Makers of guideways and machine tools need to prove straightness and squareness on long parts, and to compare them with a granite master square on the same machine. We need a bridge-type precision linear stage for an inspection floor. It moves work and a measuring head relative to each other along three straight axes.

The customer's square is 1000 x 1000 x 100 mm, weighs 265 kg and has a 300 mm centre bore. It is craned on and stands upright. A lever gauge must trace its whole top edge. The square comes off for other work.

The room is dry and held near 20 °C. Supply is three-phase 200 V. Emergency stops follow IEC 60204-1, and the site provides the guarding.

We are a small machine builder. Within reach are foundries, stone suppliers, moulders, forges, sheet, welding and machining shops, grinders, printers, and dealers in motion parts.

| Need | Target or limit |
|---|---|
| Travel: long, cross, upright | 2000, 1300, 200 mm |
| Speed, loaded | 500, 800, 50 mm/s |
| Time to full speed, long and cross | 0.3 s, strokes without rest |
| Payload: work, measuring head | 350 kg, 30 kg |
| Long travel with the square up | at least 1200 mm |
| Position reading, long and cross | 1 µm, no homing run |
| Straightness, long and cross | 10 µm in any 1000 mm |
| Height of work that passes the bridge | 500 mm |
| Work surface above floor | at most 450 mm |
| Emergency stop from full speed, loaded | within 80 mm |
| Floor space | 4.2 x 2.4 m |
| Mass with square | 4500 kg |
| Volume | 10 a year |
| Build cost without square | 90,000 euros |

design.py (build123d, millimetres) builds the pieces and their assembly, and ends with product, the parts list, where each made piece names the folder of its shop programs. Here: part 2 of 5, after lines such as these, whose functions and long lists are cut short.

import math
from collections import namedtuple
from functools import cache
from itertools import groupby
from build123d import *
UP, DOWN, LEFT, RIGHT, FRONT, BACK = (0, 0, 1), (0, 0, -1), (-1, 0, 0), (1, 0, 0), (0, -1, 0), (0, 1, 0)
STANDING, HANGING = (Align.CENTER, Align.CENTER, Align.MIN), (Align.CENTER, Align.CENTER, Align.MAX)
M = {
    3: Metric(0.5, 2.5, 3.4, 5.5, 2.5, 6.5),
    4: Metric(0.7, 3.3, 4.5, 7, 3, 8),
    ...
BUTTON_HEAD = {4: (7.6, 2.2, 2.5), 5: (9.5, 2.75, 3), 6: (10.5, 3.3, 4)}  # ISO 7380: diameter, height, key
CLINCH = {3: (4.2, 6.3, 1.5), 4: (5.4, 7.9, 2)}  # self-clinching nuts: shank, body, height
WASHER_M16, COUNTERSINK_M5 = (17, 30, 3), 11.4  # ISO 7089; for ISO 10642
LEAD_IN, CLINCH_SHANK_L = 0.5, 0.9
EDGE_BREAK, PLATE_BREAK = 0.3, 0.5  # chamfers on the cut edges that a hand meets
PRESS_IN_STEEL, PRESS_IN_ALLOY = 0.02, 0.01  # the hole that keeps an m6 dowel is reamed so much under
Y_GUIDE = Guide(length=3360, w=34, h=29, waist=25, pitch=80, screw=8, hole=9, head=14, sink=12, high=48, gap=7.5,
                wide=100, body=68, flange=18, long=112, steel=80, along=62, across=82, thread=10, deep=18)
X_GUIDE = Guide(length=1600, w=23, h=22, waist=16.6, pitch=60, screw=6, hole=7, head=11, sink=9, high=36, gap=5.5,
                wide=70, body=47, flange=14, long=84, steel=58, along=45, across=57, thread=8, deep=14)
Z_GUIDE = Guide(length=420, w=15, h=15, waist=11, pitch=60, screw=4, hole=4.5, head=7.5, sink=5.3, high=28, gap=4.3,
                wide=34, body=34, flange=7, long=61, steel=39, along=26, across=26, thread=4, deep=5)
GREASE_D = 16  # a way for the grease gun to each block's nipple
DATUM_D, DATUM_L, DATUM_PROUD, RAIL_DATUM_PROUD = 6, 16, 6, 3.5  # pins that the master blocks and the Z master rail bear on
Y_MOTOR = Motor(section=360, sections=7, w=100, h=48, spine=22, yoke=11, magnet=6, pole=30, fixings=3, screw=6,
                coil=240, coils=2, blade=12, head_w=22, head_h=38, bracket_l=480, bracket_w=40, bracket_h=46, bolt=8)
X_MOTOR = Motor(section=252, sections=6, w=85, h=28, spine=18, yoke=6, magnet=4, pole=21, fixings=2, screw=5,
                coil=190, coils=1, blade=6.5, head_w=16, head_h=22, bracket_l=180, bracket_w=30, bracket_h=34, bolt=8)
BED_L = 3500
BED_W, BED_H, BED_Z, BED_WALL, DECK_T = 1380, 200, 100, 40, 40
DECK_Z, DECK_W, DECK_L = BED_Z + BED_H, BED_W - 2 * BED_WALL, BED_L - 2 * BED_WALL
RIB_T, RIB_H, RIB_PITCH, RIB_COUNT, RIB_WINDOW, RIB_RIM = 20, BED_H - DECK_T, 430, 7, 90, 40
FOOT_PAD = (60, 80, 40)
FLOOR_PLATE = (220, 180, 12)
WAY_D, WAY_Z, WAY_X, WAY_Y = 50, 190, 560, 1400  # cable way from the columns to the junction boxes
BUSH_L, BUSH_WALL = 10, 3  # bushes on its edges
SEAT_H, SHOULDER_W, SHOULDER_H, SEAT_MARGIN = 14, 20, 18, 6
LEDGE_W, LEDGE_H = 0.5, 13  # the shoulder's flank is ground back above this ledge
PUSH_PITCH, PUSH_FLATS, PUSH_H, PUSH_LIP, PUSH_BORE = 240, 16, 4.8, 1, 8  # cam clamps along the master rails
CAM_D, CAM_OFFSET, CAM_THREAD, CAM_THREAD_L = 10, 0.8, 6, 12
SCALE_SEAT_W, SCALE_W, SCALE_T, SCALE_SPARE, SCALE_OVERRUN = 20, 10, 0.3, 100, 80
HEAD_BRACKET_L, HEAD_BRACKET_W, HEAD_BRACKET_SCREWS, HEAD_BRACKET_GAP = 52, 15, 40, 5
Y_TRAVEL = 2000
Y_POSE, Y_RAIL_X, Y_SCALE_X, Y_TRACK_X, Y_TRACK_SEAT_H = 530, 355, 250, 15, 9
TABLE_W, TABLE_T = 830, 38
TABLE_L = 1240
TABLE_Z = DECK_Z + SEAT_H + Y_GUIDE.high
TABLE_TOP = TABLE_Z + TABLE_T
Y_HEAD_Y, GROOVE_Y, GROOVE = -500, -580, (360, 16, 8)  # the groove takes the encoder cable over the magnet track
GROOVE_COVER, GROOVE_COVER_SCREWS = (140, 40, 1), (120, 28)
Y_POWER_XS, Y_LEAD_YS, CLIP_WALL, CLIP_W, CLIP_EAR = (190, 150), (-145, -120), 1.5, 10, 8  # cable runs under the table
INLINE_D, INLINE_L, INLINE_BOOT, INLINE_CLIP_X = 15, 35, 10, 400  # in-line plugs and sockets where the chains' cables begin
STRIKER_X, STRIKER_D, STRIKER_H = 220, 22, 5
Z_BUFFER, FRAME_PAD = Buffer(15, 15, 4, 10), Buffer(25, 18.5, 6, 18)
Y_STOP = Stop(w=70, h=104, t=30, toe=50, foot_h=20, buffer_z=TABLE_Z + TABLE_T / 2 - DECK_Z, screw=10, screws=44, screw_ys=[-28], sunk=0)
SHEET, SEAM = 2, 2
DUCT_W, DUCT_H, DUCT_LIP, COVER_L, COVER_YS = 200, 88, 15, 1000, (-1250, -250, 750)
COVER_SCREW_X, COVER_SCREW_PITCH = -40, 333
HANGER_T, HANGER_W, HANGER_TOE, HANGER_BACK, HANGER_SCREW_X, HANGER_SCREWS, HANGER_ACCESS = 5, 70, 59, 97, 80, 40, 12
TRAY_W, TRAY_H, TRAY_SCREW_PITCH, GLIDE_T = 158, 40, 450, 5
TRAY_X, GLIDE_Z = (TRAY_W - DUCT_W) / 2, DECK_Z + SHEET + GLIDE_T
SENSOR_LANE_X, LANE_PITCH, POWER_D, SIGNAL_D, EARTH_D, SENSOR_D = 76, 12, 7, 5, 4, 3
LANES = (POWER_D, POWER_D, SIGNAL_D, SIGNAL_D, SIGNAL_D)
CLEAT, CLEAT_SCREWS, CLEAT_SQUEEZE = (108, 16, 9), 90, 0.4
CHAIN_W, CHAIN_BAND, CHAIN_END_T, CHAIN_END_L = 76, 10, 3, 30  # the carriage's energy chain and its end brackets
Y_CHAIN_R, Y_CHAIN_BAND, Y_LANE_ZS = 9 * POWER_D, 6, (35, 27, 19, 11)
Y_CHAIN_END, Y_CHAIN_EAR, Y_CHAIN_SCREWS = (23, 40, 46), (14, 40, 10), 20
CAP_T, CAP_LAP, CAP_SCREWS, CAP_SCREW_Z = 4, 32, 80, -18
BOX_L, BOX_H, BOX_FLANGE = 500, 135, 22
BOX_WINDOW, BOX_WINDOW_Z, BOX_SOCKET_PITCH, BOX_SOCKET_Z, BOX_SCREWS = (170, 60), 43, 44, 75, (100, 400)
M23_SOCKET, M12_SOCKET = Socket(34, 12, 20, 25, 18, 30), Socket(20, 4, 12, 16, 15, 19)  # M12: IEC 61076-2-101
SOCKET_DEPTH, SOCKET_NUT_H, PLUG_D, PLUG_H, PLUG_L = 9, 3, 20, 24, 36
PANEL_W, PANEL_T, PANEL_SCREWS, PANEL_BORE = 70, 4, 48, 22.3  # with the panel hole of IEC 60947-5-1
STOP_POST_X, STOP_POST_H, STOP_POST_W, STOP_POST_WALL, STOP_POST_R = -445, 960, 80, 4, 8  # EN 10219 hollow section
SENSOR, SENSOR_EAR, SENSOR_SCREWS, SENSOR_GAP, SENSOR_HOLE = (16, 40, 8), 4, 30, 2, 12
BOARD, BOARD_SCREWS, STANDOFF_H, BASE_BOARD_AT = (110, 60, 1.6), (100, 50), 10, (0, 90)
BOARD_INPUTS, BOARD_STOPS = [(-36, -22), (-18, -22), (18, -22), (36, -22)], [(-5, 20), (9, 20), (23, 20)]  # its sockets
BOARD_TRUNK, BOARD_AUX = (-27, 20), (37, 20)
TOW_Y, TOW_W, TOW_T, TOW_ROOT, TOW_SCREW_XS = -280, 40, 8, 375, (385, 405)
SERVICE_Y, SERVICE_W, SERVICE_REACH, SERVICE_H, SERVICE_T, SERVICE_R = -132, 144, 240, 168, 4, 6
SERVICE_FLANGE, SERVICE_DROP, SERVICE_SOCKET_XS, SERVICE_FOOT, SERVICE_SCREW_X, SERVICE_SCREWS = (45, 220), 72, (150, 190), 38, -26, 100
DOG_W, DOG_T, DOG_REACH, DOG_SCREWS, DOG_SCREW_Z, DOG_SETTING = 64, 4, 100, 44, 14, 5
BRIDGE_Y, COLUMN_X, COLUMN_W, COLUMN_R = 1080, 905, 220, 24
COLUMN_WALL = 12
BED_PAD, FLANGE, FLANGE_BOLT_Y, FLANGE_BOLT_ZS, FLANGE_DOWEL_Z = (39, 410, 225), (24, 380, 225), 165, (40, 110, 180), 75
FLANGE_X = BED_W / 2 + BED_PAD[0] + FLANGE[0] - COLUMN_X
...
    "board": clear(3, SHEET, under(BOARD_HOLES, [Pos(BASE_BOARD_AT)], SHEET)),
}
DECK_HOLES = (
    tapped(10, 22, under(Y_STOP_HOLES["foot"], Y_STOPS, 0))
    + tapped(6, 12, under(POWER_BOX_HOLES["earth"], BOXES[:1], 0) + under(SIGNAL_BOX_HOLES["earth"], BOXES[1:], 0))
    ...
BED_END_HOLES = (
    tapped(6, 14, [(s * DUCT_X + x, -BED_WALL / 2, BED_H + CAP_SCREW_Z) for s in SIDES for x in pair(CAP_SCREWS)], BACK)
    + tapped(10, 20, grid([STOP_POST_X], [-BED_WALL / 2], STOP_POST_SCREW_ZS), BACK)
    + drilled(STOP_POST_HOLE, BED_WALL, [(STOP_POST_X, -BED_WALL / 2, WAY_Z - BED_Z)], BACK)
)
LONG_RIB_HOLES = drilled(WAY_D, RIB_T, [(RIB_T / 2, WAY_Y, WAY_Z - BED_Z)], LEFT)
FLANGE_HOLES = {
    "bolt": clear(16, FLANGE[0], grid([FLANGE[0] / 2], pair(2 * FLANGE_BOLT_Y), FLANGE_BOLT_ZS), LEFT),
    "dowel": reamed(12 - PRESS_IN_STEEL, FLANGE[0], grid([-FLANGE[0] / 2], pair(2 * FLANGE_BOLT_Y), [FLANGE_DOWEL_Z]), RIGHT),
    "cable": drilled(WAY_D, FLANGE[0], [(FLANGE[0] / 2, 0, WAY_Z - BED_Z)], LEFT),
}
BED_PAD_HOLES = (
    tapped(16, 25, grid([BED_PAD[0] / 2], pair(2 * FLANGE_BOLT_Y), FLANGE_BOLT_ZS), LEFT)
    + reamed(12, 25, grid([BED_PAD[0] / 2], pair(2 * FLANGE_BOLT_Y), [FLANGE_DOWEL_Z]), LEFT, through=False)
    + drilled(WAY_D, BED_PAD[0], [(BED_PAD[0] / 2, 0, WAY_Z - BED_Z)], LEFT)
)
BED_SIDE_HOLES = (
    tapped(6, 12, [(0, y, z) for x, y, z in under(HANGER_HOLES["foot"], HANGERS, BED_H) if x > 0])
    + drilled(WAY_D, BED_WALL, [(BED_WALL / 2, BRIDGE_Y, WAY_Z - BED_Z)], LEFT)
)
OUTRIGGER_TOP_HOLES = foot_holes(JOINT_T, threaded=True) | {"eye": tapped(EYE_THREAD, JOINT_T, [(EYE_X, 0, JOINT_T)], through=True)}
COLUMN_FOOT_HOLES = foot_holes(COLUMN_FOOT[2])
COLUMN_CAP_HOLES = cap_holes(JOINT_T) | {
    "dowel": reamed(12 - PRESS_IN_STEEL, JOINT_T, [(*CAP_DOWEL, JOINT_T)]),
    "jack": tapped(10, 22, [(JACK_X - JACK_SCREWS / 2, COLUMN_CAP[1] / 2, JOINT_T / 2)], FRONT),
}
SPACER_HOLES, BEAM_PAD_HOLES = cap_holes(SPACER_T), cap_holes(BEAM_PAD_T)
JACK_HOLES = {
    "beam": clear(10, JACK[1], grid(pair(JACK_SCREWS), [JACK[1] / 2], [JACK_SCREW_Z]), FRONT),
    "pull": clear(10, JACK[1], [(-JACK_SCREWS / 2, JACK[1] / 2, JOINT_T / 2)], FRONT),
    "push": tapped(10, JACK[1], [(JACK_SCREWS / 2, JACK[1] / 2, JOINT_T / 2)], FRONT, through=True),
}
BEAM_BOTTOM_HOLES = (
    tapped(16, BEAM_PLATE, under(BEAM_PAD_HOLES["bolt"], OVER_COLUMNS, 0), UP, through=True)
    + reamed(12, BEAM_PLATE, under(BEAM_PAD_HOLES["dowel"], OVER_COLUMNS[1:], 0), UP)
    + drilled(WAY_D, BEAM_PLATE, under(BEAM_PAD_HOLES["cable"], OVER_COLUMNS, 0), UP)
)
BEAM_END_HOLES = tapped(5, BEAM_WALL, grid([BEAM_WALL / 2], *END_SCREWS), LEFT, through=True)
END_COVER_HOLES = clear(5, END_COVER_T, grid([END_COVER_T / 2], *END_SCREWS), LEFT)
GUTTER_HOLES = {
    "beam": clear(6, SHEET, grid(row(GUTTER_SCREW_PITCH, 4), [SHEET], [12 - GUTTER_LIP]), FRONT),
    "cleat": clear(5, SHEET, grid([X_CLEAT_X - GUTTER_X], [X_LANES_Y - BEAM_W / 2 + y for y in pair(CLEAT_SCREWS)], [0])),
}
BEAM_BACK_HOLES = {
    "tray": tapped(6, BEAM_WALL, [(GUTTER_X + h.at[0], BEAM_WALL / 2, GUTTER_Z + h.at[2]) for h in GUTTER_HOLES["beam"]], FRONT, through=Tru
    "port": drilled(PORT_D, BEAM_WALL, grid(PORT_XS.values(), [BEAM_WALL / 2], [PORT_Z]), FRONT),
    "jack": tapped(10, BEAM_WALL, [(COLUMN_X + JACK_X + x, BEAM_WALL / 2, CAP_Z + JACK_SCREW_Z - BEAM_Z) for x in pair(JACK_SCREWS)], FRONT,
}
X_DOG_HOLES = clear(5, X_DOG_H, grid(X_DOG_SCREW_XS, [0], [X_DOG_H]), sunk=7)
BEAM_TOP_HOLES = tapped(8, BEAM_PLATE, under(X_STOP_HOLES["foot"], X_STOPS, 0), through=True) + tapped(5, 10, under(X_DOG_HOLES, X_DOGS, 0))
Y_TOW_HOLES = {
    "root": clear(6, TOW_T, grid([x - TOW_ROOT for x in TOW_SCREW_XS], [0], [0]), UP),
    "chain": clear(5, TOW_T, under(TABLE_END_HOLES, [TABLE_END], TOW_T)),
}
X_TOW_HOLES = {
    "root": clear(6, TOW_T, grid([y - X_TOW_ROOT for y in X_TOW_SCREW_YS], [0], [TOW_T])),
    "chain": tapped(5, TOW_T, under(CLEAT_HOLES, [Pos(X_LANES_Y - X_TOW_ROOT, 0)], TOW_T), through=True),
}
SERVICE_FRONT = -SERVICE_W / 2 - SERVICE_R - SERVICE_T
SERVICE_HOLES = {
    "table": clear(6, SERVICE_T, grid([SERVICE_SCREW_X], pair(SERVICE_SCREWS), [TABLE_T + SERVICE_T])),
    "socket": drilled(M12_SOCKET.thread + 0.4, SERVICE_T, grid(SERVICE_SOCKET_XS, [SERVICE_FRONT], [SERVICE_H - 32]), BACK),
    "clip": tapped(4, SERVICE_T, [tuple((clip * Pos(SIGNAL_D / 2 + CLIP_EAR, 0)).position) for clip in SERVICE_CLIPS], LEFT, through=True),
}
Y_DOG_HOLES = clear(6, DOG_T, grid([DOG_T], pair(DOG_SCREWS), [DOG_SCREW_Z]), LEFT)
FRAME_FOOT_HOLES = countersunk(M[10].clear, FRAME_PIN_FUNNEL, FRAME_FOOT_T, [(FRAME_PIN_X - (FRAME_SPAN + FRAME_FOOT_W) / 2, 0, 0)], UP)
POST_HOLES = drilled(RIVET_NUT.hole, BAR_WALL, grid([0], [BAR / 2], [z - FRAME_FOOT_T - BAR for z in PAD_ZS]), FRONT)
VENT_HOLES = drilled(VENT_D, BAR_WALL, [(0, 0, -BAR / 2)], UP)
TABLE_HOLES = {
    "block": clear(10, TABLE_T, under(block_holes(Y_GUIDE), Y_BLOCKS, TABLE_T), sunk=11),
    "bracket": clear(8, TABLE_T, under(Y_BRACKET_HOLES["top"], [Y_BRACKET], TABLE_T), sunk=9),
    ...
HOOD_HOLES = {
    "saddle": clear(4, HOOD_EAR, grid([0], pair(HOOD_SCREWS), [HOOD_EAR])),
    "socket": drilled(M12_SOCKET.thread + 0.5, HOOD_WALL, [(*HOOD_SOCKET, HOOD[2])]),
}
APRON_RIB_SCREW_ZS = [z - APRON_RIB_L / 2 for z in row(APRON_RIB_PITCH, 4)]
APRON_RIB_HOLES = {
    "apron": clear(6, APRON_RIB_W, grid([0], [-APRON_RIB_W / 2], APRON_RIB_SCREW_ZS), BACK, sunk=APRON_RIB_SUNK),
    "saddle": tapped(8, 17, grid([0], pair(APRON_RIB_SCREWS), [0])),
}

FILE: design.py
SADDLE_HOLES = {
    "block": through_pad(clear(8, SADDLE_T, under(block_holes(X_GUIDE), X_BLOCKS, SADDLE_T), sunk=9)),
    "apron": through_pad(clear(8, SADDLE_T, grid(APRON_SCREW_XS, [SADDLE_FRONT + APRON_T / 2], [SADDLE_T]), sunk=9)),
    "rib": clear(8, SADDLE_T, under(APRON_RIB_HOLES["saddle"], APRON_RIBS, SADDLE_T), sunk=9),
    "dowel": reamed(APRON_DOWEL_D, DOWEL_SLOT_DEPTH, [(-APRON_DOWEL_X, SADDLE_FRONT + APRON_T / 2, 0)], UP, through=False),
    "bracket": through_pad(clear(X_MOTOR.bolt, SADDLE_T, under(X_BRACKET_HOLES["top"], [Pos(0, X_BRACKET_Y)], SADDLE_T), sunk=9)),
    "port": through_pad(drilled(SADDLE_PORT_D, SADDLE_T, [(*port, SADDLE_T) for port in (COIL_PORT, HEAD_PORT, Z_SENSOR_PORT)])),
    "lead": drilled(M[8].clear, SADDLE_T, grid(pair(2 * X_SENSOR_X), [X_SENSOR_Y], [SADDLE_T])),
    "tow": tapped(6, 14, grid([X_TOW_X], X_TOW_SCREW_YS, [SADDLE_T])),
    "hood": tapped(4, 10, under(HOOD_HOLES["saddle"], [Pos(HOOD_AT)], SADDLE_T)),
    "board": tapped(3, 8, under(BOARD_HOLES, [Pos(HOOD_AT)], SADDLE_T)),
    "head": clear(4, SADDLE_T, under(head_bracket_holes(X_GUIDE)["top"], [X_READER * BESIDE_HEAD], SADDLE_T), sunk=4.5),
    "sensor": tapped(3, 8, under(SENSOR_HOLES, X_SENSORS, 0), UP),
    "shelf": tapped(6, 17, grid(pair(GAUGE_SHELF_SCREWS), [SADDLE_FRONT + GAUGE_SHELF_SCREW_Y], [SADDLE_T])),
    "grease": through_pad(drilled(GREASE_D, SADDLE_T, grid([x + nipple_reach(X_GUIDE) for x in pair(2 * X_BLOCK_X)], (X_FRONT_Y, X_REAR_Y), [SADDLE_T]))),
    "datum": datum_holes(grid(pair(2 * X_BLOCK_X), [X_REAR_Y + (X_GUIDE.wide + DATUM_D) / 2], [0]), UP),
}
APRON_HOLES = {
    "saddle": tapped(8, 20, grid(APRON_SCREW_XS, [APRON_T / 2], [0])),
    "dowel": reamed(APRON_DOWEL_D - PRESS_IN_ALLOY, 12, grid(pair(2 * APRON_DOWEL_X), [APRON_T / 2], [0]), through=False),
    "rail": tapped(4, 12, grid(pair(2 * Z_RAIL_X), [0], [Z_RAIL_Z + z for z in rail_stations(Z_GUIDE)]), BACK),
    "datum": datum_holes(grid([(Z_GUIDE.w + DATUM_D) / 2 - Z_RAIL_X], [0], [Z_RAIL_Z + z for z in rail_stations(Z_GUIDE)[::3]]), BACK, RAIL_DATUM_PROUD),
    "sensor": tapped(3, 8, [(Z_FITTING_X, 0, z + s) for z in Z_SENSOR_ZS for s in pair(SENSOR_SCREWS)], BACK),
    "mount": clear(6, APRON_T, grid(pair(MOUNT_SCREWS), [APRON_T], [MOUNT_ZS[k] + MOUNT_HS[k] / 2 for k in MOUNT_ZS]), FRONT, sunk=7),
    "rib": tapped(6, 15, grid(pair(2 * APRON_RIB_X), [0], APRON_RIB_SCREW_ZS), BACK),
}
MOUNT_HOLES = {k: tapped(6, 16, grid(pair(MOUNT_SCREWS), [MOUNT_RECESS - SCREW_Y], [high / 2]), FRONT) for k, high in MOUNT_HS.items()}
SERVO_HOLES = clear(4, SERVO_EAR, corners(SERVO_PCD, (45, 225), SERVO_EAR))
RETAINER_HOLES = clear(4, RETAINER_T, grid(pair(RETAINER_SCREWS), pair(RETAINER_SCREWS), [RETAINER_T]))
MOTOR_MOUNT_HOLES = MOUNT_HOLES["motor"] + reamed(SERVO_PILOT, MOUNT_H, [(0, 0, MOUNT_H)]) + tapped(4, MOUNT_H, under(SERVO_HOLES, [Pos()], MOUNT_H), through=True)
HOUSING_HOLES = {
    "apron": MOUNT_HOLES["fixed"],
    "retainer": tapped(4, 12, under(RETAINER_HOLES, [Pos()], HOUSING_H)),
    "screw": drilled(RETAINER_BORE, HOUSING_H, [(0, 0, HOUSING_H)]),
    "buffer": tapped(Z_BUFFER.thread, 12, grid(pair(2 * Z_BUFFER_X), [0], [0]), UP),
}
TAIL_BLOCK_HOLES = {
    "apron": MOUNT_HOLES["floating"],
    "bearing": reamed(FLOATING_D, MOUNT_H, [(0, 0, MOUNT_H)]),
    "buffer": tapped(Z_BUFFER.thread, MOUNT_H, grid(pair(2 * Z_BUFFER_X), [0], [MOUNT_H]), through=True),
}
BALL_NUT_HOLES = clear(5, NUT_FLANGE_T, corners(NUT_PCD, (45, 135, 225, 315), -NUT_FLANGE_T), UP)
CHANNEL_FLOOR = -Z_GUIDE.high - CHANNEL_DEPTH
NUT_BRACKET_HOLES = (
    reamed(NUT_D, NUT_BRACKET[2], [(0, 0, 0)], UP)
    + tapped(5, 12, under(BALL_NUT_HOLES, [Pos()], 0), UP)
    + tapped(6, 13, grid(pair(NUT_BRACKET_SCREWS), [CHANNEL_FLOOR - SCREW_Y], [NUT_BRACKET[2] / 2]), BACK)
)
FLAG_HOLES = clear(4, FLAG_T, grid([FLAG_T], FLAG_SCREW_YS, [0]), LEFT)
GAUGE_SHELF_HOLES = clear(6, GAUGE_SHELF[2], grid(pair(GAUGE_SHELF_SCREWS), [GAUGE_SHELF_SCREW_Y], [GAUGE_SHELF[2]]))
SLIDE_HOLES = {
    "block": clear(4, SLIDE_T, [(x + a, SLIDE_FACE, z + b) for x in pair(2 * Z_RAIL_X) for z in Z_BLOCK_ZS for a in pair(Z_GUIDE.across) for b in pair(Z_GUIDE.along)], BACK, sunk=4.4),
    "nut": clear(6, SLIDE_T - CHANNEL_DEPTH, grid(pair(NUT_BRACKET_SCREWS), [SLIDE_FACE], [NUT_Z + NUT_BRACKET[2] / 2]), BACK, sunk=7),
    "tool": tapped(6, 10, grid(row(TOOL_GRID, 3), [SLIDE_FACE], [TOOL_Z + k * TOOL_GRID for k in range(TOOL_ROWS)]), BACK),
    "dowel": reamed(6, 10, grid(pair(TOOL_GRID), [SLIDE_FACE], [TOOL_Z + TOOL_GRID / 2]), BACK, through=False),
    "flag": tapped(4, 11, grid([SLIDE_W / 2], FLAG_SCREW_YS, [FLAG_Z]), LEFT),
    "grease": drilled(GREASE_D, SLIDE_T, grid(pair(2 * Z_RAIL_X), [-Z_GUIDE.high], [Z_BLOCK_ZS[0] + nipple_reach(Z_GUIDE)]), FRONT),
    "datum": datum_holes(grid([(Z_GUIDE.wide + DATUM_D) / 2 - Z_RAIL_X], [-Z_GUIDE.high], Z_BLOCK_ZS), FRONT),
}

# ---------------------------------------------------------------- features


def listed(holes):
    return [hole for group in holes.values() for hole in group] if isinstance(holes, dict) else list(holes)


def mouth(hole):
    return Location(Plane(hole.at, z_dir=-Vector(hole.way)))


def cut(holes):
    """Cuts the holes into the part that is being built."""
    for _, alike in groupby(listed(holes), lambda h: h[:5]):
        alike = list(alike)
        hole = alike[0]
        with Locations(*map(mouth, alike)):
            if hole.kind == "countersunk":
                CounterSinkHole(hole.d / 2, hole.sink[0] / 2, hole.depth, 90)
            elif hole.sink:
                CounterBoreHole(hole.d / 2, hole.sink[0] / 2, hole.sink[1], hole.depth)
            elif hole.kind == "reamed":
                CounterSinkHole(hole.d / 2, hole.d / 2 + LEAD_IN, hole.depth, 90)
            else:
                Hole(hole.d / 2, hole.depth)
            if not hole.through:
                Hole((M[hole.d].core if hole.kind == "tapped" else hole.d - 0.2) / 2, pilot_depth(hole))


def folded(plane, line, t, r=None):
    """Section of a sheet that lies to the left of the line and is bent to the inside radius r."""
    r = r or t
    line = [Vector(p) for p in line]
    normals = [Vector(UP).cross(b - a).normalized() for a, b in zip(line, line[1:])]
    mitres = [normals[0], *((a + b) / (1 + a.dot(b)) for a, b in zip(normals, normals[1:])), normals[-1]]
    other = [p + m * t for p, m in zip(line, mitres)]
    with BuildSketch(plane) as section:
        Polygon(*line, *other[::-1], align=None)
        for k in range(1, len(line) - 1):
            outer, inner = (line[k], other[k]) if normals[k - 1].cross(normals[k]).Z > 0 else (other[k], line[k])
            fillet(section.vertices().sort_by_distance(inner)[0], r)
            fillet(section.vertices().sort_by_distance(outer)[0], r + t)
    return section.sketch


def deburr(part, size, t=SHEET):
    """Breaks the cut outline of the sheet or plate that is being built, on both sides; size 0 leaves it as cut."""
    if size:
        across = part.edges().filter_by(lambda edge: math.isclose(edge.length, t))
        rim = part.faces().filter_by(lambda face: any(edge in across for edge in face.edges()))
        chamfer([edge for edge in rim.edges() if edge not in across], size)


def square_tube(plane, w, wall, r=0):
    with BuildSketch(plane) as section:
        for size, radius, mode in ((w, r, Mode.ADD), (w - 2 * wall, r - wall, Mode.SUBTRACT)):
            if radius > 0:
                RectangleRounded(size, size, radius, mode=mode)
            else:
                Rectangle(size, size, mode=mode)
    return section.sketch


def plate(size, holes=(), middle=(0, 0), z=0):
    """A rectangular plate or bar that stands on the level z, with its holes."""
    with BuildPart() as part:
        with BuildSketch(Plane.XY.offset(z)):
            with Locations(middle):
                Rectangle(*size[:2])
        extrude(amount=size[2])
        cut(holes)
    return part.part


def rod(start, end, d, mode=Mode.ADD):
    """A round rod between two points, in the part that is being built."""
    way = Vector(end) - Vector(start)
    with Locations(Plane(start, z_dir=way)):
        Cylinder(d / 2, way.length, align=STANDING, mode=mode)


def hexagon(flats, z):
    with BuildSketch(Plane.XY.offset(z)) as section:
        RegularPolygon(flats / 2, 6, major_radius=False)
    return section.sketch


# ---------------------------------------------------------------- bed: a ribbed steel weldment
# Each weldment is stress-relieved and straightened. Then its seats, shoulder and pads are ground in one setting on the guideway grinder.
# Before painting, the cut edges that still lie open on a weldment are dressed by hand, 0.2 to 0.6.
# Bed and beam are too long for the mill, so their seats are bars that are only ground


def make_bed_deck():
    return plate((DECK_W, DECK_L, DECK_T), DECK_HOLES, z=-DECK_T)


def make_bed_side():
    return plate((BED_WALL, BED_L, BED_H), BED_SIDE_HOLES)


def make_bed_pad():
    return plate(BED_PAD, BED_PAD_HOLES)


def make_bed_front():
    return plate((DECK_W, BED_WALL, BED_H), BED_END_HOLES)


def make_bed_back():
    return plate((DECK_W, BED_WALL, BED_H))


def make_long_rib():
    return plate((RIB_T, DECK_L, RIB_H), LONG_RIB_HOLES)


def window_pitch(length, windows):
    return (length - RIB_RIM) / windows


def windowed_rib(length, windows):
    pitch = window_pitch(length, windows)
    with BuildPart() as rib:
        with BuildSketch(Plane.XZ):
            Rectangle(length, RIB_H)
            with GridLocations(pitch, 0, windows, 1):
                SlotOverall(pitch - RIB_RIM, RIB_WINDOW, mode=Mode.SUBTRACT)
        extrude(amount=RIB_T / 2, both=True)
    return rib.part


SIDE_RIB_L, CROSS_RIB_L, CROSS_RIB_WINDOWS = DECK_W / 2 - Y_RAIL_X - RIB_T / 2, 2 * Y_RAIL_X - RIB_T, 2


def make_cross_rib():
    return windowed_rib(CROSS_RIB_L, CROSS_RIB_WINDOWS)


def make_side_rib():
    return windowed_rib(SIDE_RIB_L, 1)


def make_foot_pad():
    return plate(FOOT_PAD, FOOT_PAD_HOLES)


def make_floor_plate():
    with BuildPart() as part:
        with BuildSketch():
            RectangleRounded(*FLOOR_PLATE[:2], 8)
        extrude(amount=FLOOR_PLATE[2])
    return part.part


def rail_seat(guide):
    return plate((guide.length, guide.w + 2 * SEAT_MARGIN, SEAT_H), seat_holes(guide))


def master_seat(guide):
    """Its rear edge meets the shoulder's ledge; the cam clamps stand on its front."""
    return plate((guide.length, guide.w + PUSH_FLATS, SEAT_H), master_seat_holes(guide), (0, -PUSH_FLATS / 2 - LEDGE_W))


def shoulder(guide):
    """Its ground flank, at y = 0, is the datum of the axis's straightness."""
    with BuildPart() as part:
        with BuildSketch(Plane.YZ):
            Rectangle(SHOULDER_W - LEDGE_W, SHOULDER_H, align=Align.MIN)
            Rectangle(LEDGE_W, LEDGE_H, align=(Align.MAX, Align.MIN))
        extrude(amount=guide.length / 2, both=True)
    return part.part


def make_y_rail_seat():
    return rail_seat(Y_GUIDE)


def make_y_master_seat():
    return master_seat(Y_GUIDE)


def make_y_shoulder():
    return shoulder(Y_GUIDE)


def make_y_track_seat():
    return plate((Y_MOTOR.section * Y_MOTOR.sections, Y_MOTOR.w, Y_TRACK_SEAT_H), track_seat_holes(Y_MOTOR, Y_TRACK_SEAT_H))


def make_y_scale_seat():
    return plate((Y_TRAVEL + 2 * SCALE_SPARE, SCALE_SEAT_W, SEAT_H))


def end_stop(stop, holes):
    with BuildPart() as part:
        with BuildSketch(Plane.YZ):
            Rectangle(stop.t, stop.h, align=Align.MIN)
            with Locations((-stop.toe, 0)):
                Rectangle(stop.toe + stop.t, stop.foot_h, align=Align.MIN)
        extrude(amount=stop.w / 2, both=True)
        cut(holes)
    return part.part


def make_y_end_stop():
    return end_stop(Y_STOP, Y_STOP_HOLES)


# ---------------------------------------------------------------- side ducts and junction boxes


def duct_cover(holes, edge):
    with BuildPart() as part:
        line = [(DUCT_W / 2, SEAM), (DUCT_W / 2, DUCT_H), (-DUCT_W / 2, DUCT_H), (-DUCT_W / 2, DUCT_H - DUCT_LIP)]
        extrude(folded(Plane.XZ, line, SHEET), (COVER_L - SEAM) / 2, both=True)
        deburr(part, edge)
        cut(holes)
    return part.part


def make_duct_cover(edge=EDGE_BREAK):
    return duct_cover(COVER_HOLES, edge)


def sensor_cover(sensor, edge):
    return duct_cover(COVER_HOLES + drilled(CLINCH[3][0], SHEET, under(SENSOR_HOLES, [sensor], DUCT_H)) + drilled(SENSOR_HOLE, SHEET, [tuple(sensor.position)]), edge)


def make_front_limit_cover(edge=EDGE_BREAK):
    return sensor_cover(Y_SENSORS[0], edge)


def make_home_cover(edge=EDGE_BREAK):
    return sensor_cover(Y_SENSORS[1], edge)


def make_rear_limit_cover(edge=EDGE_BREAK):
    return sensor_cover(Y_SENSORS[2], edge)


def make_duct_tray(edge=EDGE_BREAK):
    with BuildPart() as part:
        line = [(-DUCT_W / 2, TRAY_H), (-DUCT_W / 2, 0), (TRAY_W - DUCT_W / 2, 0), (TRAY_W - DUCT_W / 2, TRAY_H)]
        extrude(folded(Plane.XZ, line, SHEET), COVER_L / 2 - SEAM, both=True)
        deburr(part, edge)
        cut(TRAY_HOLES)
    return part.part


def make_glide_plate():
    """The chain slides on it."""
    return plate((TRAY_W - 4 * SHEET, COVER_L - SEAM, GLIDE_T), GLIDE_HOLES, (TRAY_X, 0))


def make_cover_bracket():
    """Open toward the table, so that the tow arm passes."""
    with BuildPart() as part:
        line = [(HANGER_TOE, 0), (HANGER_BACK, 0), (HANGER_BACK, DUCT_H - SHEET), (COVER_SCREW_X - 12, DUCT_H - SHEET)]
        extrude(folded(Plane.XZ, line, HANGER_T), HANGER_W / 2, both=True)
        cut(HANGER_HOLES)
    return part.part


def make_duct_cap():
    with BuildPart() as part:
        with BuildSketch(Plane.XZ):
            with Locations((0, (DUCT_H - CAP_LAP) / 2)):
                RectangleRounded(DUCT_W, DUCT_H + CAP_LAP, 2 * SHEET)
        extrude(amount=CAP_T)
        cut(DUCT_CAP_HOLES)
    return part.part


def make_stop_panel():
    with BuildPart() as part:
        with BuildSketch():
            RectangleRounded(PANEL_W, PANEL_W, PANEL_T)
        extrude(amount=PANEL_T)
        cut(PANEL_HOLES)
    return part.part


def make_stop_post():
    with BuildPart() as part:
        extrude(square_tube(Plane.XY, STOP_POST_W, STOP_POST_WALL, STOP_POST_R), STOP_POST_H)
        chamfer(part.faces().filter_by(Axis.Z).edges(), EDGE_BREAK)
        cut(STOP_POST_HOLES)
    return part.part


def junction_box(holes, edge):
    end, top = BOX_L / 2, BOX_H - SHEET
    with BuildPart() as part:
        line = [(BOX_FLANGE - end, top), (-end, top), (-end, 0), (end, 0), (end, top), (end - BOX_FLANGE, top)]
        extrude(folded(Plane.YZ, line, SHEET), DUCT_W / 2 - 2 * SHEET, both=True)
        deburr(part, edge)
        with BuildSketch(Plane.XZ.offset(end)):
            with Locations((0, BOX_WINDOW_Z)):
                RectangleRounded(*BOX_WINDOW, 6)
        extrude(amount=-SHEET, mode=Mode.SUBTRACT)
        cut(holes)
    return part.part


def make_power_box(edge=EDGE_BREAK):
    return junction_box(POWER_BOX_HOLES, edge)


def make_signal_box(edge=EDGE_BREAK):
    return junction_box(SIGNAL_BOX_HOLES, edge)


def box_cover(holes, edge):
    with BuildPart() as part:
        line = [(DUCT_W / 2, 1), (DUCT_W / 2, BOX_H), (-DUCT_W / 2, BOX_H), (-DUCT_W / 2, 1)]
        extrude(folded(Plane.XZ, line, SHEET), BOX_L / 2, both=True)
        deburr(part, edge)
        cut(holes)
    return part.part


def make_power_box_cover(edge=EDGE_BREAK):
    return box_cover(LID_HOLES, edge)


def make_signal_box_cover(edge=EDGE_BREAK):
    return box_cover(LID_HOLES["screw"], edge)


def make_cable_cleat():
    with BuildPart() as part:
        Box(*CLEAT, align=STANDING)
        for x, d in zip(row(LANE_PITCH, len(LANES)), LANES):
            with Locations((x, 0)):
                Box(d + 1, CLEAT[1], d - CLEAT_SQUEEZE, align=STANDING, mode=Mode.SUBTRACT)
        cut(CLEAT_HOLES)
    return part.part


def make_sensor_board():
    return plate(BOARD, BOARD_HOLES)

# ---------------------------------------------------------------- table


def make_table():
    with BuildPart() as part:
        Box(TABLE_W, TABLE_L, TABLE_T, align=STANDING)
        with BuildSketch():
            with Locations((0, GROOVE_Y)):
                SlotOverall(*GROOVE[:2])
        extrude(amount=GROOVE[2], mode=Mode.SUBTRACT)
        cut(TABLE_HOLES)
    return part.part


def make_groove_cover():
    return plate(GROOVE_COVER, GROOVE_COVER_HOLES)


def make_striker():
    with BuildPart() as part:
        Cylinder(STRIKER_D / 2, STRIKER_H, align=STANDING)
        chamfer(part.edges().sort_by(Axis.Z)[-1], 2 * LEAD_IN)
        with Locations((0, 0, STRIKER_H)):
            CounterSinkHole(M[5].clear / 2, COUNTERSINK_M5 / 2, STRIKER_H, 90)
    return part.part


def coil_bracket(motor, holes):
    return plate((motor.bracket_l, motor.bracket_w, motor.bracket_h), holes, (0, -motor.bracket_w / 2), -motor.bracket_h)


def head_bracket(guide):
    high = guide.high - HEAD_BRACKET_GAP
    return plate((HEAD_BRACKET_L, HEAD_BRACKET_W, high), head_bracket_holes(guide), z=-high)


def make_y_coil_bracket():
    return coil_bracket(Y_MOTOR, Y_BRACKET_HOLES)


def make_y_head_bracket():
    return head_bracket(Y_GUIDE)


def tow_arm(holes, edge=0):
    with BuildPart() as part:
        with BuildSketch():
            RectangleRounded(holes["chain"][-1].at[0] + 10, TOW_W, 5, align=(Align.MIN, Align.CENTER))
        extrude(amount=TOW_T)
        deburr(part, edge, TOW_T)
        cut(holes)
    return part.part


def make_y_tow_arm():
    return tow_arm(Y_TOW_HOLES)


def service_arm():
    """Foot, leg and arm, in the part that is being built."""
    foot = TABLE_T + SERVICE_T
    arm = extrude(folded(Plane.XZ, [(SERVICE_REACH, SERVICE_H), (0, SERVICE_H), (0, foot), (-SERVICE_FOOT, foot)], SERVICE_T, SERVICE_R), SERVICE_W / 2, both=True)
    fillet(arm.edges().filter_by(Axis.Z).group_by(Axis.X)[-1], 2 * SERVICE_T)


def make_right_service_bracket():
    with BuildPart() as part:
        service_arm()
        line = [(0, SERVICE_H), (SERVICE_FRONT, SERVICE_H), (SERVICE_FRONT, SERVICE_H - SERVICE_DROP)]
        extrude(folded(Plane.YZ.offset(SERVICE_FLANGE[0]), line, SERVICE_T, SERVICE_R), SERVICE_FLANGE[1] - SERVICE_FLANGE[0], RIGHT)
        fillet(part.edges().filter_by(Axis.Y).filter_by_position(Axis.Z, line[2][1] - 1, line[2][1] + 1), 15)
        cut(SERVICE_HOLES)
    return part.part


def make_left_service_bracket():
    with BuildPart() as part:
        service_arm()
        cut(SERVICE_HOLES["table"])
    return part.part


def make_y_dog():
    """Its slots set the gap over the sensors."""
    top = DECK_Z + DUCT_H + SENSOR[2] + SENSOR_GAP + DOG_T - TABLE_Z
    with BuildPart() as part:
        extrude(folded(Plane.XZ, [(DOG_REACH, top), (0, top), (0, 3)], DOG_T), DOG_W / 2, both=True)
        fillet(part.edges().filter_by(Axis.Z).group_by(Axis.X)[-1], DOG_T)
        with BuildSketch(Plane.YZ):
            with Locations(*[hole.at[1:] for hole in Y_DOG_HOLES]):
                SlotCenterToCenter(DOG_SETTING, M[6].clear, rotation=90)
        extrude(amount=DOG_T, mode=Mode.SUBTRACT)
    return part.part


# ---------------------------------------------------------------- bridge: outriggers, columns and beam, each a weldment


def make_outrigger_flange():
    return plate(FLANGE, FLANGE_HOLES)


def make_outrigger_cheek():
    with BuildPart() as part:
        with BuildSketch(Plane.XZ) as outline:
            Rectangle(CHEEK_L, CHEEK_H, align=(Align.MIN, Align.MAX))
            chamfer(outline.vertices().sort_by_distance((CHEEK_L, -CHEEK_H))[0], CHEEK_CUT)
        extrude(amount=CHEEK_T / 2, both=True)
    return part.part


def make_outrigger_skin():
    low, out = SKIN_INSET - CHEEK_H, CHEEK_L - SKIN_INSET
    with BuildPart() as part:
        line = [(0, low), (out - CHEEK_CUT, low), (out, low + CHEEK_CUT), (out, 0)]
        extrude(folded(Plane.XZ, line, SKIN_T, SKIN_T + 1), CHEEK_SPAN / 2, both=True)
        with BuildSketch(Plane.XY.offset(low)):
            with Locations((SKIN_HAND_X, 0)):
                RectangleRounded(*HAND_HOLE, rotation=90)
        extrude(amount=SKIN_T, mode=Mode.SUBTRACT)
    return part.part


def make_outrigger_top():
    return plate((SHELF_L, JOINT_W, JOINT_T), OUTRIGGER_TOP_HOLES, (FLANGE_X + SHELF_L / 2, 0))


def make_column_foot():
    return plate(COLUMN_FOOT, COLUMN_FOOT_HOLES)


def make_column_tube():
    with BuildPart() as part:
        extrude(square_tube(Plane.XY, COLUMN_W, COLUMN_WALL, COLUMN_R), CAP_Z - TUBE_Z)  # EN 10210 hollow section
        cut(COLUMN_TUBE_HOLES)
    return part.part


def make_column_cap():
    with BuildPart() as part:
        with Locations((CAP_X, 0)):
            Box(*COLUMN_CAP, JOINT_T, align=STANDING)
        chamfer(part.edges().filter_by(Axis.X).group_by(Axis.Z)[0], PLATE_BREAK)
        cut(COLUMN_CAP_HOLES)
    return part.part


def gusset(reach, straight, high):
    with BuildPart() as part:
        with BuildSketch(Plane.XZ):
            Polygon((0, 0), (0, -high), (GUSSET_T / 2, -high), (reach, -straight), (reach, 0), align=None)
        extrude(amount=GUSSET_T / 2, both=True)
    return part.part


def make_corbel():
    return gusset(*CORBEL)


def make_gusset():
    return gusset(*GUSSET)


def make_column_spacer():
    """Ground at assembly until the beam is parallel to the table."""
    return plate((*COLUMN_CAP, SPACER_T), SPACER_HOLES, (CAP_X, 0))


def make_beam_pad():
    return plate((*COLUMN_CAP, BEAM_PAD_T), BEAM_PAD_HOLES, (CAP_X, 0))


def make_jack_plate():
    return plate(JACK, JACK_HOLES)


def make_beam_top():
    """Its long edges lie in the seams; those at its ends lie open and are broken."""
    with BuildPart() as part:
        Box(BEAM_L, BEAM_INSIDE_W, BEAM_PLATE, align=HANGING)
        chamfer(part.edges().filter_by(Axis.Y).group_by(Axis.Z)[-1], PLATE_BREAK)
        cut(BEAM_TOP_HOLES)
    return part.part


def make_beam_bottom():
    return plate((BEAM_L, BEAM_INSIDE_W, BEAM_PLATE), BEAM_BOTTOM_HOLES)


def make_beam_front():
    return plate((BEAM_L, BEAM_WALL, BEAM_H))


def make_beam_back():
    return plate((BEAM_L, BEAM_WALL, BEAM_H), BEAM_BACK_HOLES)


def make_beam_end():
    """A hand hole opens each of the beam's three cells."""
    with BuildPart() as part:
        with BuildSketch(Plane.YZ):
            with Locations((0, BEAM_INSIDE_H / 2)):
                Rectangle(BEAM_INSIDE_W, BEAM_INSIDE_H)
                with GridLocations(END_WINDOW_PITCH, 0, 3, 1):
                    RectangleRounded(*HAND_HOLE, mode=Mode.SUBTRACT)
        extrude(amount=BEAM_WALL / 2, both=True)
        cut(BEAM_END_HOLES)
    return part.part


def make_end_cover(edge=EDGE_BREAK):
    with BuildPart() as part:
        Box(END_COVER_T, BEAM_INSIDE_W, BEAM_INSIDE_H, align=STANDING)
        deburr(part, edge, END_COVER_T)
        cut(END_COVER_HOLES)
    return part.part


def make_beam_web():
    with BuildPart() as part:
        with BuildSketch(Plane.XZ):
            Rectangle(BEAM_L - 2 * BEAM_WALL, BEAM_INSIDE_H)
            with GridLocations(WEB_PITCH, 0, BEAM_L // WEB_PITCH, 1):
                Circle(WEB_HOLE / 2, mode=Mode.SUBTRACT)
        extrude(amount=WEB_T / 2, both=True)
    return part.part


def make_x_rail_seat():
    return rail_seat(X_GUIDE)


def make_x_master_seat():
    return master_seat(X_GUIDE)


def make_x_shoulder():
    return shoulder(X_GUIDE)


def make_x_track_seat():
    return plate((X_MOTOR.section * X_MOTOR.sections, X_MOTOR.w, SEAT_H), track_seat_holes(X_MOTOR, SEAT_H))


def make_x_scale_seat():
    return plate((X_TRAVEL + 2 * SCALE_SPARE, SCALE_SEAT_W, SEAT_H))


def make_x_end_stop():
    return end_stop(X_STOP, X_STOP_HOLES)


def make_x_dog():
    return plate((X_DOG_L, X_DOG_W, X_DOG_H), X_DOG_HOLES, (X_DOG_L / 2, 0))


def make_beam_tray(edge=EDGE_BREAK):
    with BuildPart() as part:
        line = [(GUTTER_W, GUTTER_LIP), (GUTTER_W, 0), (0, 0), (0, -GUTTER_LIP)]
        extrude(folded(Plane.YZ, line, SHEET), GUTTER_L / 2, both=True)
        deburr(part, edge)
        cut(GUTTER_HOLES)
    return part.part


# ---------------------------------------------------------------- cross carriage and Z axis


def make_saddle():
    """Thick over the front rail, where the Z axis bends it; two ears reach out over the apron's ribs.
    The apron's left dowel enters a reamed hole, and its right one a slot that takes up the error in their distance."""
    with BuildPart() as part:
        with Locations((0, (SADDLE_BACK + SADDLE_TIP) / 2)):
            Box(SADDLE_W, SADDLE_BACK - SADDLE_TIP, SADDLE_T, align=STANDING)
        deburr(part, EDGE_BREAK, SADDLE_T)
        with BuildSketch():
            with Locations((0, SADDLE_TIP)):
                RectangleRounded(SADDLE_GAP_W, 2 * APRON_RIB_W, SADDLE_BAY_R)
        extrude(amount=SADDLE_T, mode=Mode.SUBTRACT)
        with BuildSketch(Plane.XY.offset(SADDLE_TOP)):
            with Locations((0, SADDLE_FRONT)):
                Rectangle(SADDLE_W, SADDLE_PAD_L, align=(Align.CENTER, Align.MIN))
                RectangleRounded(SADDLE_BAY_W, 2 * SADDLE_BAY_L, SADDLE_BAY_R, mode=Mode.SUBTRACT)
        extrude(amount=-SADDLE_PAD_H - 2 * EDGE_BREAK)
        chamfer(part.edges().group_by(Axis.Z)[-1], EDGE_BREAK)
        cut(SADDLE_HOLES)
        with BuildSketch():
            with Locations(DOWEL_SLOT_AT):
                SlotOverall(*DOWEL_SLOT[:2])
        extrude(amount=DOWEL_SLOT_DEPTH, mode=Mode.SUBTRACT)
        chamfer(part.edges(Select.LAST).group_by(Axis.Z)[0], LEAD_IN)
    return part.part


def make_x_coil_bracket():
    return coil_bracket(X_MOTOR, X_BRACKET_HOLES)


def make_x_head_bracket():
    return head_bracket(X_GUIDE)


def make_x_tow_arm(edge=EDGE_BREAK):
    return tow_arm(X_TOW_HOLES, edge)


def make_board_hood():
    long, wide, high = HOOD
    with BuildPart() as part:
        with BuildSketch():
            RectangleRounded(long, wide, 6)
        extrude(amount=high)
        fillet(part.edges().group_by(Axis.Z)[-1], HOOD_WALL)
        with BuildSketch():
            SlotCenterToCenter(HOOD_SCREWS, 16, rotation=90)
        extrude(amount=HOOD_EAR)
        with BuildSketch():
            RectangleRounded(long - 2 * HOOD_WALL, wide - 2 * HOOD_WALL, 6 - HOOD_WALL)
        extrude(amount=high - HOOD_WALL, mode=Mode.SUBTRACT)
        with Locations(*[(x, -wide / 2) for x, _ in BOARD_INPUTS], (-long / 2, BOARD_TRUNK[1])):  # cable notches
            Box(7, 7, high * 2 / 3, align=STANDING, mode=Mode.SUBTRACT)
        cut(HOOD_HOLES)
    return part.part


def make_apron():
    """A shallow slot down its face lines up the three mounts of the ball screw."""
    with BuildPart() as part:
        Box(SADDLE_W, APRON_T, APRON_H, align=(Align.CENTER, Align.MIN, Align.MAX))
        Box(MOUNT_W + MOUNT_PLAY, MOUNT_RECESS, APRON_H, align=(Align.CENTER, Align.MIN, Align.MAX), mode=Mode.SUBTRACT)
        cut(APRON_HOLES)
    return part.part


def make_apron_rib():
    """Stands on the apron beside the slide and braces it against the saddle's ear."""
    return plate((APRON_RIB_T, APRON_RIB_W, APRON_RIB_L), APRON_RIB_HOLES, z=-APRON_RIB_L)


def mount(high, holes):
    """Clamped to the apron by two M6 of class 12.9 at 14 N m, as the nut bracket is to the slide."""
    return plate((MOUNT_W, MOUNT_DEPTH + MOUNT_RECESS, high), holes, (0, (MOUNT_RECESS - MOUNT_DEPTH) / 2 - SCREW_Y))


def make_motor_mount():
    return mount(MOUNT_H, MOTOR_MOUNT_HOLES)


def make_bearing_housing():
    with BuildPart() as part:
        add(mount(HOUSING_H, HOUSING_HOLES))
        with Locations((0, 0, HOUSING_H)):
            CounterSinkHole(FIXED_D / 2, FIXED_D / 2 + LEAD_IN, HOUSING_SEAT, 90)  # H7, for the pair of 7001
    return part.part


def make_bearing_retainer():
    with BuildPart() as part:
        with BuildSketch():
            RectangleRounded(RETAINER_W, RETAINER_W, 4)
            Circle(RETAINER_BORE / 2, mode=Mode.SUBTRACT)
        extrude(amount=RETAINER_T)
        cut(RETAINER_HOLES)
    return part.part


def make_tail_block():
    return mount(MOUNT_H, TAIL_BLOCK_HOLES)


def make_spacer_ring():
    with BuildPart() as part:
        Cylinder(RING_D / 2, RING_L, align=STANDING)
        Hole(RING_BORE / 2)
    return part.part


def make_nut_bracket():
    return plate(NUT_BRACKET, NUT_BRACKET_HOLES, (0, CHANNEL_FLOOR - SCREW_Y + NUT_BRACKET[1] / 2))


def make_z_slide():
    with BuildPart() as part:
        with BuildSketch(Plane.XY.offset(SLIDE_BOTTOM)):
            with Locations((0, -Z_GUIDE.high)):
                Rectangle(SLIDE_W, SLIDE_T, align=(Align.CENTER, Align.MAX))
                Rectangle(CHANNEL_W, CHANNEL_DEPTH, align=(Align.CENTER, Align.MAX), mode=Mode.SUBTRACT)
        extrude(amount=SLIDE_TOP - SLIDE_BOTTOM)
        cut(SLIDE_HOLES)
    return part.part


def make_z_flag():
    with BuildPart() as part:
        with BuildSketch(Plane.YZ):
            with Locations((SLIDE_FACE, 0)):
                RectangleRounded(-SLIDE_FACE - SENSOR[2] - SENSOR_GAP, FLAG_H, 1, align=(Align.MIN, Align.CENTER))
        extrude(amount=FLAG_T)
        cut(FLAG_HOLES)
    return part.part


def make_gauge_shelf():
    """Reaches out from the saddle, forked round the servo, well above the slide's highest place."""
    with BuildPart() as part:
        with BuildSketch() as outline:
            with Locations((0, GAUGE_SHELF_Y)):
                Rectangle(*GAUGE_SHELF[:2])
            with Locations((0, SCREW_Y - SERVO_W / 2 - GAUGE_SHELF_PLAY)):
                Rectangle(SERVO_W + 2 * GAUGE_SHELF_PLAY, GAUGE_SHELF[1], align=(Align.CENTER, Align.MIN), mode=Mode.SUBTRACT)
            fillet(outline.vertices(), GAUGE_SHELF_PLAY)
        extrude(amount=GAUGE_SHELF[2])
        cut(GAUGE_SHELF_HOLES)
    return part.part


# ---------------------------------------------------------------- steady frames: welded aluminium


def make_frame_foot():
    return plate((FRAME_FOOT_W, FRAME_L, FRAME_FOOT_T), FRAME_FOOT_HOLES)


def make_frame_runner():
    with BuildPart() as part:
        extrude(square_tube(Plane.XZ, BAR, BAR_WALL), FRAME_L / 2, both=True)
    return part.part


def make_frame_post():
    with BuildPart() as part:
        extrude(square_tube(Plane.XY, BAR, BAR_WALL), FRAME_H - FRAME_FOOT_T - BAR)
        cut(POST_HOLES)
    return part.part


BRACE_L = BRACE_RUN / math.cos(math.radians(BRACE_ANGLE))


def make_frame_brace():
    with BuildPart() as part:
        extrude(square_tube(Plane.XZ, BAR, BAR_WALL), BRACE_L / 2 + BAR, both=True)
        split(bisect_by=Plane((0, -BRACE_L / 2, 0), z_dir=Vector(UP).rotate(Axis.X, -BRACE_ANGLE)))
        split(bisect_by=Plane((0, BRACE_L / 2, 0), z_dir=Vector(FRONT).rotate(Axis.X, -BRACE_ANGLE)))
        cut(VENT_HOLES)
    return part.part


def make_frame_crossbar():
    with BuildPart() as part:
        extrude(square_tube(Plane.YZ, BAR, BAR_WALL), FRAME_SPAN / 2, both=True)
        cut(VENT_HOLES)
    return part.part


def make_frame_top_plate():
    return plate((FRAME_SPAN, FRAME_PLATE_T, TOP_PLATE_H), z=-TOP_PLATE_H / 2)


def make_frame_tie():
    """Its ends flare into the posts."""
    with BuildPart() as part:
        with BuildSketch(Plane.XZ):
            Rectangle(FRAME_SPAN, TIE_H + 2 * TIE_FLARE)
            with GridLocations(0, TIE_H + 2 * TIE_FLARE, 1, 2):
                SlotOverall(FRAME_SPAN - FRAME_PLATE_T, 2 * TIE_FLARE, mode=Mode.SUBTRACT)
        extrude(amount=FRAME_PLATE_T / 2, both=True)
    return part.part


def make_frame_nose():
    """Welded along the rear frame's runner; its sole passes just over the sensor on the deck."""
    top, sole, heel = FRAME_FOOT_T + NOSE_H, DECK_Z + SENSOR[2] + SENSOR_GAP - TABLE_TOP, NOSE_SOLE - NOSE_REACH
    with BuildPart() as part:
        with BuildSketch(Plane.YZ) as outline:
            Polygon((-NOSE_ROOT, FRAME_FOOT_T), (-NOSE_ROOT, top), (-NOSE_REACH, top), (-NOSE_REACH, sole), (heel, sole), (heel, FRAME_FOOT_T), align=None)
            fillet([outline.vertices().sort_by_distance(corner)[0] for corner in ((heel, FRAME_FOOT_T), (-NOSE_REACH, top), (-NOSE_ROOT, top))], NOSE_R)
        extrude(amount=FRAME_PLATE_T / 2, both=True)
    return part.part


# ---------------------------------------------------------------- bought parts


@cache
def make_cap_screw(size, length):
    with BuildPart() as part:
        Cylinder(M[size].head / 2, size, align=STANDING)
        chamfer(part.edges().sort_by(Axis.Z)[-1], size / 10)
        Cylinder(size / 2, length, align=HANGING)
        extrude(hexagon(M[size].key, size), -0.55 * size, mode=Mode.SUBTRACT)
    return part.part


@cache
def make_button_screw(size, length):
    head, high, key = BUTTON_HEAD[size]
    with BuildPart() as part:
        with BuildSketch(Plane.XZ):
            with BuildLine():
                Polyline((0.6 * key, high), (0, high), (0, -length), (size / 2, -length), (size / 2, 0), (head / 2, 0), (head / 2, 0.15 * high))
                RadiusArc((0.6 * key, high), (head / 2, 0.15 * high), 0.6 * head)
            make_face()
        revolve(axis=Axis.Z)
        extrude(hexagon(key, high), -0.6 * high, mode=Mode.SUBTRACT)
    return part.part


def make_countersunk_screw(size, length):
    with BuildPart() as part:
        Cone(size / 2, 1.12 * size, 0.62 * size, align=HANGING)
        Cylinder(size / 2, length, align=HANGING)
        extrude(hexagon(BUTTON_HEAD[size][2], 0), -0.4 * size, mode=Mode.SUBTRACT)
    return part.part


def make_clinch_nut(size):
    shank, body, high = CLINCH[size]
    with BuildPart() as part:
        Cylinder(body / 2, high, align=STANDING)
        Cylinder(shank / 2, CLINCH_SHANK_L, align=HANGING)
        Hole(size / 2)
    return part.part


def make_rivet_nut():
    nut = RIVET_NUT
    with BuildPart() as part:
        Cylinder(nut.head / 2, nut.head_t, align=STANDING)
        Cylinder(nut.body / 2, nut.length - nut.head_t, align=HANGING)
        chamfer(part.faces().sort_by(Axis.Z)[0].edges(), 0.4)
        with Locations((0, 0, (nut.head_t - nut.length) / 2 - 0.3)):
            with PolarLocations(nut.body / 2, 24):  # straight knurl
                Box(0.3, 0.06 * nut.body, nut.length - nut.head_t - 0.6, mode=Mode.SUBTRACT)
        Hole(FRAME_PAD.thread / 2)
        with Locations((0, 0, nut.head_t - nut.length + nut.thread_l)):  # the neck that folds
            Cylinder(nut.neck / 2, nut.length, align=STANDING, mode=Mode.SUBTRACT)
    return part.part


def make_tube_plug(w, wall, r=0):
    """Its barbed ribs are drawn pressed flat"""
    with BuildPart() as part:
        Box(w, w, TUBE_PLUG_T, align=STANDING)
        Box(w - 2 * wall, w - 2 * wall, TUBE_PLUG_L, align=HANGING)
        if r:
            fillet(part.edges().filter_by(Axis.Z).group_by(Axis.Z)[-1], r)
            fillet(part.edges().filter_by(Axis.Z).group_by(Axis.Z)[0], r - wall)
        chamfer(part.edges().group_by(Axis.Z)[0] + part.edges().group_by(Axis.Z)[-1], 1)
    return part.part


def make_push_plate():
    """The hexagon of a cam clamp; a flat bears on the master rail."""
    with BuildPart() as part:
        extrude(hexagon(PUSH_FLATS, 0), PUSH_H)
        cut(drilled(PUSH_BORE, PUSH_H, [(0, 0, PUSH_H)], sink=(CAM_D, PUSH_H - PUSH_LIP)))
    return part.part


def make_push_screw():
    """Its head is off centre, and drives the hexagon sideways as it turns."""
    with BuildPart() as part:
        with Locations((CAM_OFFSET, 0)):
            Cylinder(CAM_D / 2, PUSH_H - PUSH_LIP, align=STANDING)
        Cylinder(CAM_THREAD / 2, CAM_THREAD_L, align=HANGING)
        extrude(hexagon(BUTTON_HEAD[CAM_THREAD][2], PUSH_H - PUSH_LIP), -3, mode=Mode.SUBTRACT)
    return part.part


def make_cable_clip(d):
    with BuildPart() as part:
        with BuildSketch(Plane.XZ):
            Rectangle(d / 2 + CLIP_EAR + CLIP_W / 2, 2 * CLIP_WALL, align=(Align.MIN, Align.MAX))
            with Locations((0, -d / 2 - CLIP_WALL)):
                Circle(d / 2 + CLIP_WALL)
                Circle(d / 2, mode=Mode.SUBTRACT)
        extrude(amount=CLIP_W / 2, both=True)
        cut(clip_holes(d))
    return part.part


def make_chain_end():
    """Lies on a cleat, under the same two screws; the chain's side bands hinge on its cheeks."""
    long, wide, high = CLEAT
    with BuildPart() as part:
        with BuildSketch(Plane.XY.offset(high)):
            Rectangle(long, wide)
            Rectangle(CHAIN_W, wide, align=(Align.CENTER, Align.MAX))
        extrude(amount=CHAIN_END_T)
        with Locations(*grid(pair(CHAIN_W - CHAIN_BAND), [-wide / 2], [0])):
            Box(CHAIN_BAND, CHAIN_END_L - wide / 2, high + CHAIN_END_T, align=(Align.CENTER, Align.MAX, Align.MIN))
        with Locations(*[hole.at for hole in CLEAT_HOLES]):
            Hole(M[5].clear / 2)
    return part.part

def make_y_chain_end(holes):
    """End link of a chain that lies on its side, with an ear for its screws; a split insert grips each cable."""
    with BuildPart() as part:
        Box(*Y_CHAIN_END, align=STANDING)
        with Locations((holes[0].at[0], 0, holes[0].at[2])):
            Box(*Y_CHAIN_EAR, align=HANGING)
        for z, d in zip(Y_LANE_ZS, LANES):
            rod(*grid([0], pair(Y_CHAIN_END[1]), [z]), d, Mode.SUBTRACT)
        cut(holes)
    return part.part


def inline_shell(way):
    """Grip and boot of an in-line connector, in the part that is being built."""
    with Locations(Plane((0, 0, 0), z_dir=way)):
        Cylinder(INLINE_D / 2, INLINE_L - INLINE_BOOT, align=STANDING)
        with Locations((0, 0, INLINE_L)):
            Cone(INLINE_D / 2 - 1, POWER_D / 2 + 1, INLINE_BOOT, align=HANGING)


def make_inline_plug():
    with BuildPart() as part:
        inline_shell(DOWN)
        Cylinder(M12_SOCKET.mouth / 2, SOCKET_DEPTH - 1, align=STANDING)
    return part.part


def make_inline_socket():
    with BuildPart() as part:
        inline_shell(UP)
        Cylinder(M12_SOCKET.mouth / 2, SOCKET_DEPTH, align=STANDING, mode=Mode.SUBTRACT)
    return part.part


def make_way_bush():
    with BuildPart() as part:
        Cylinder(WAY_D / 2 + BUSH_WALL, BUSH_WALL, align=STANDING)
        Cylinder(WAY_D / 2, BUSH_L, align=HANGING)
        Hole(WAY_D / 2 - BUSH_WALL)
        fillet(part.edges().group_by(Axis.Z)[-1], BUSH_WALL - 1)
    return part.part
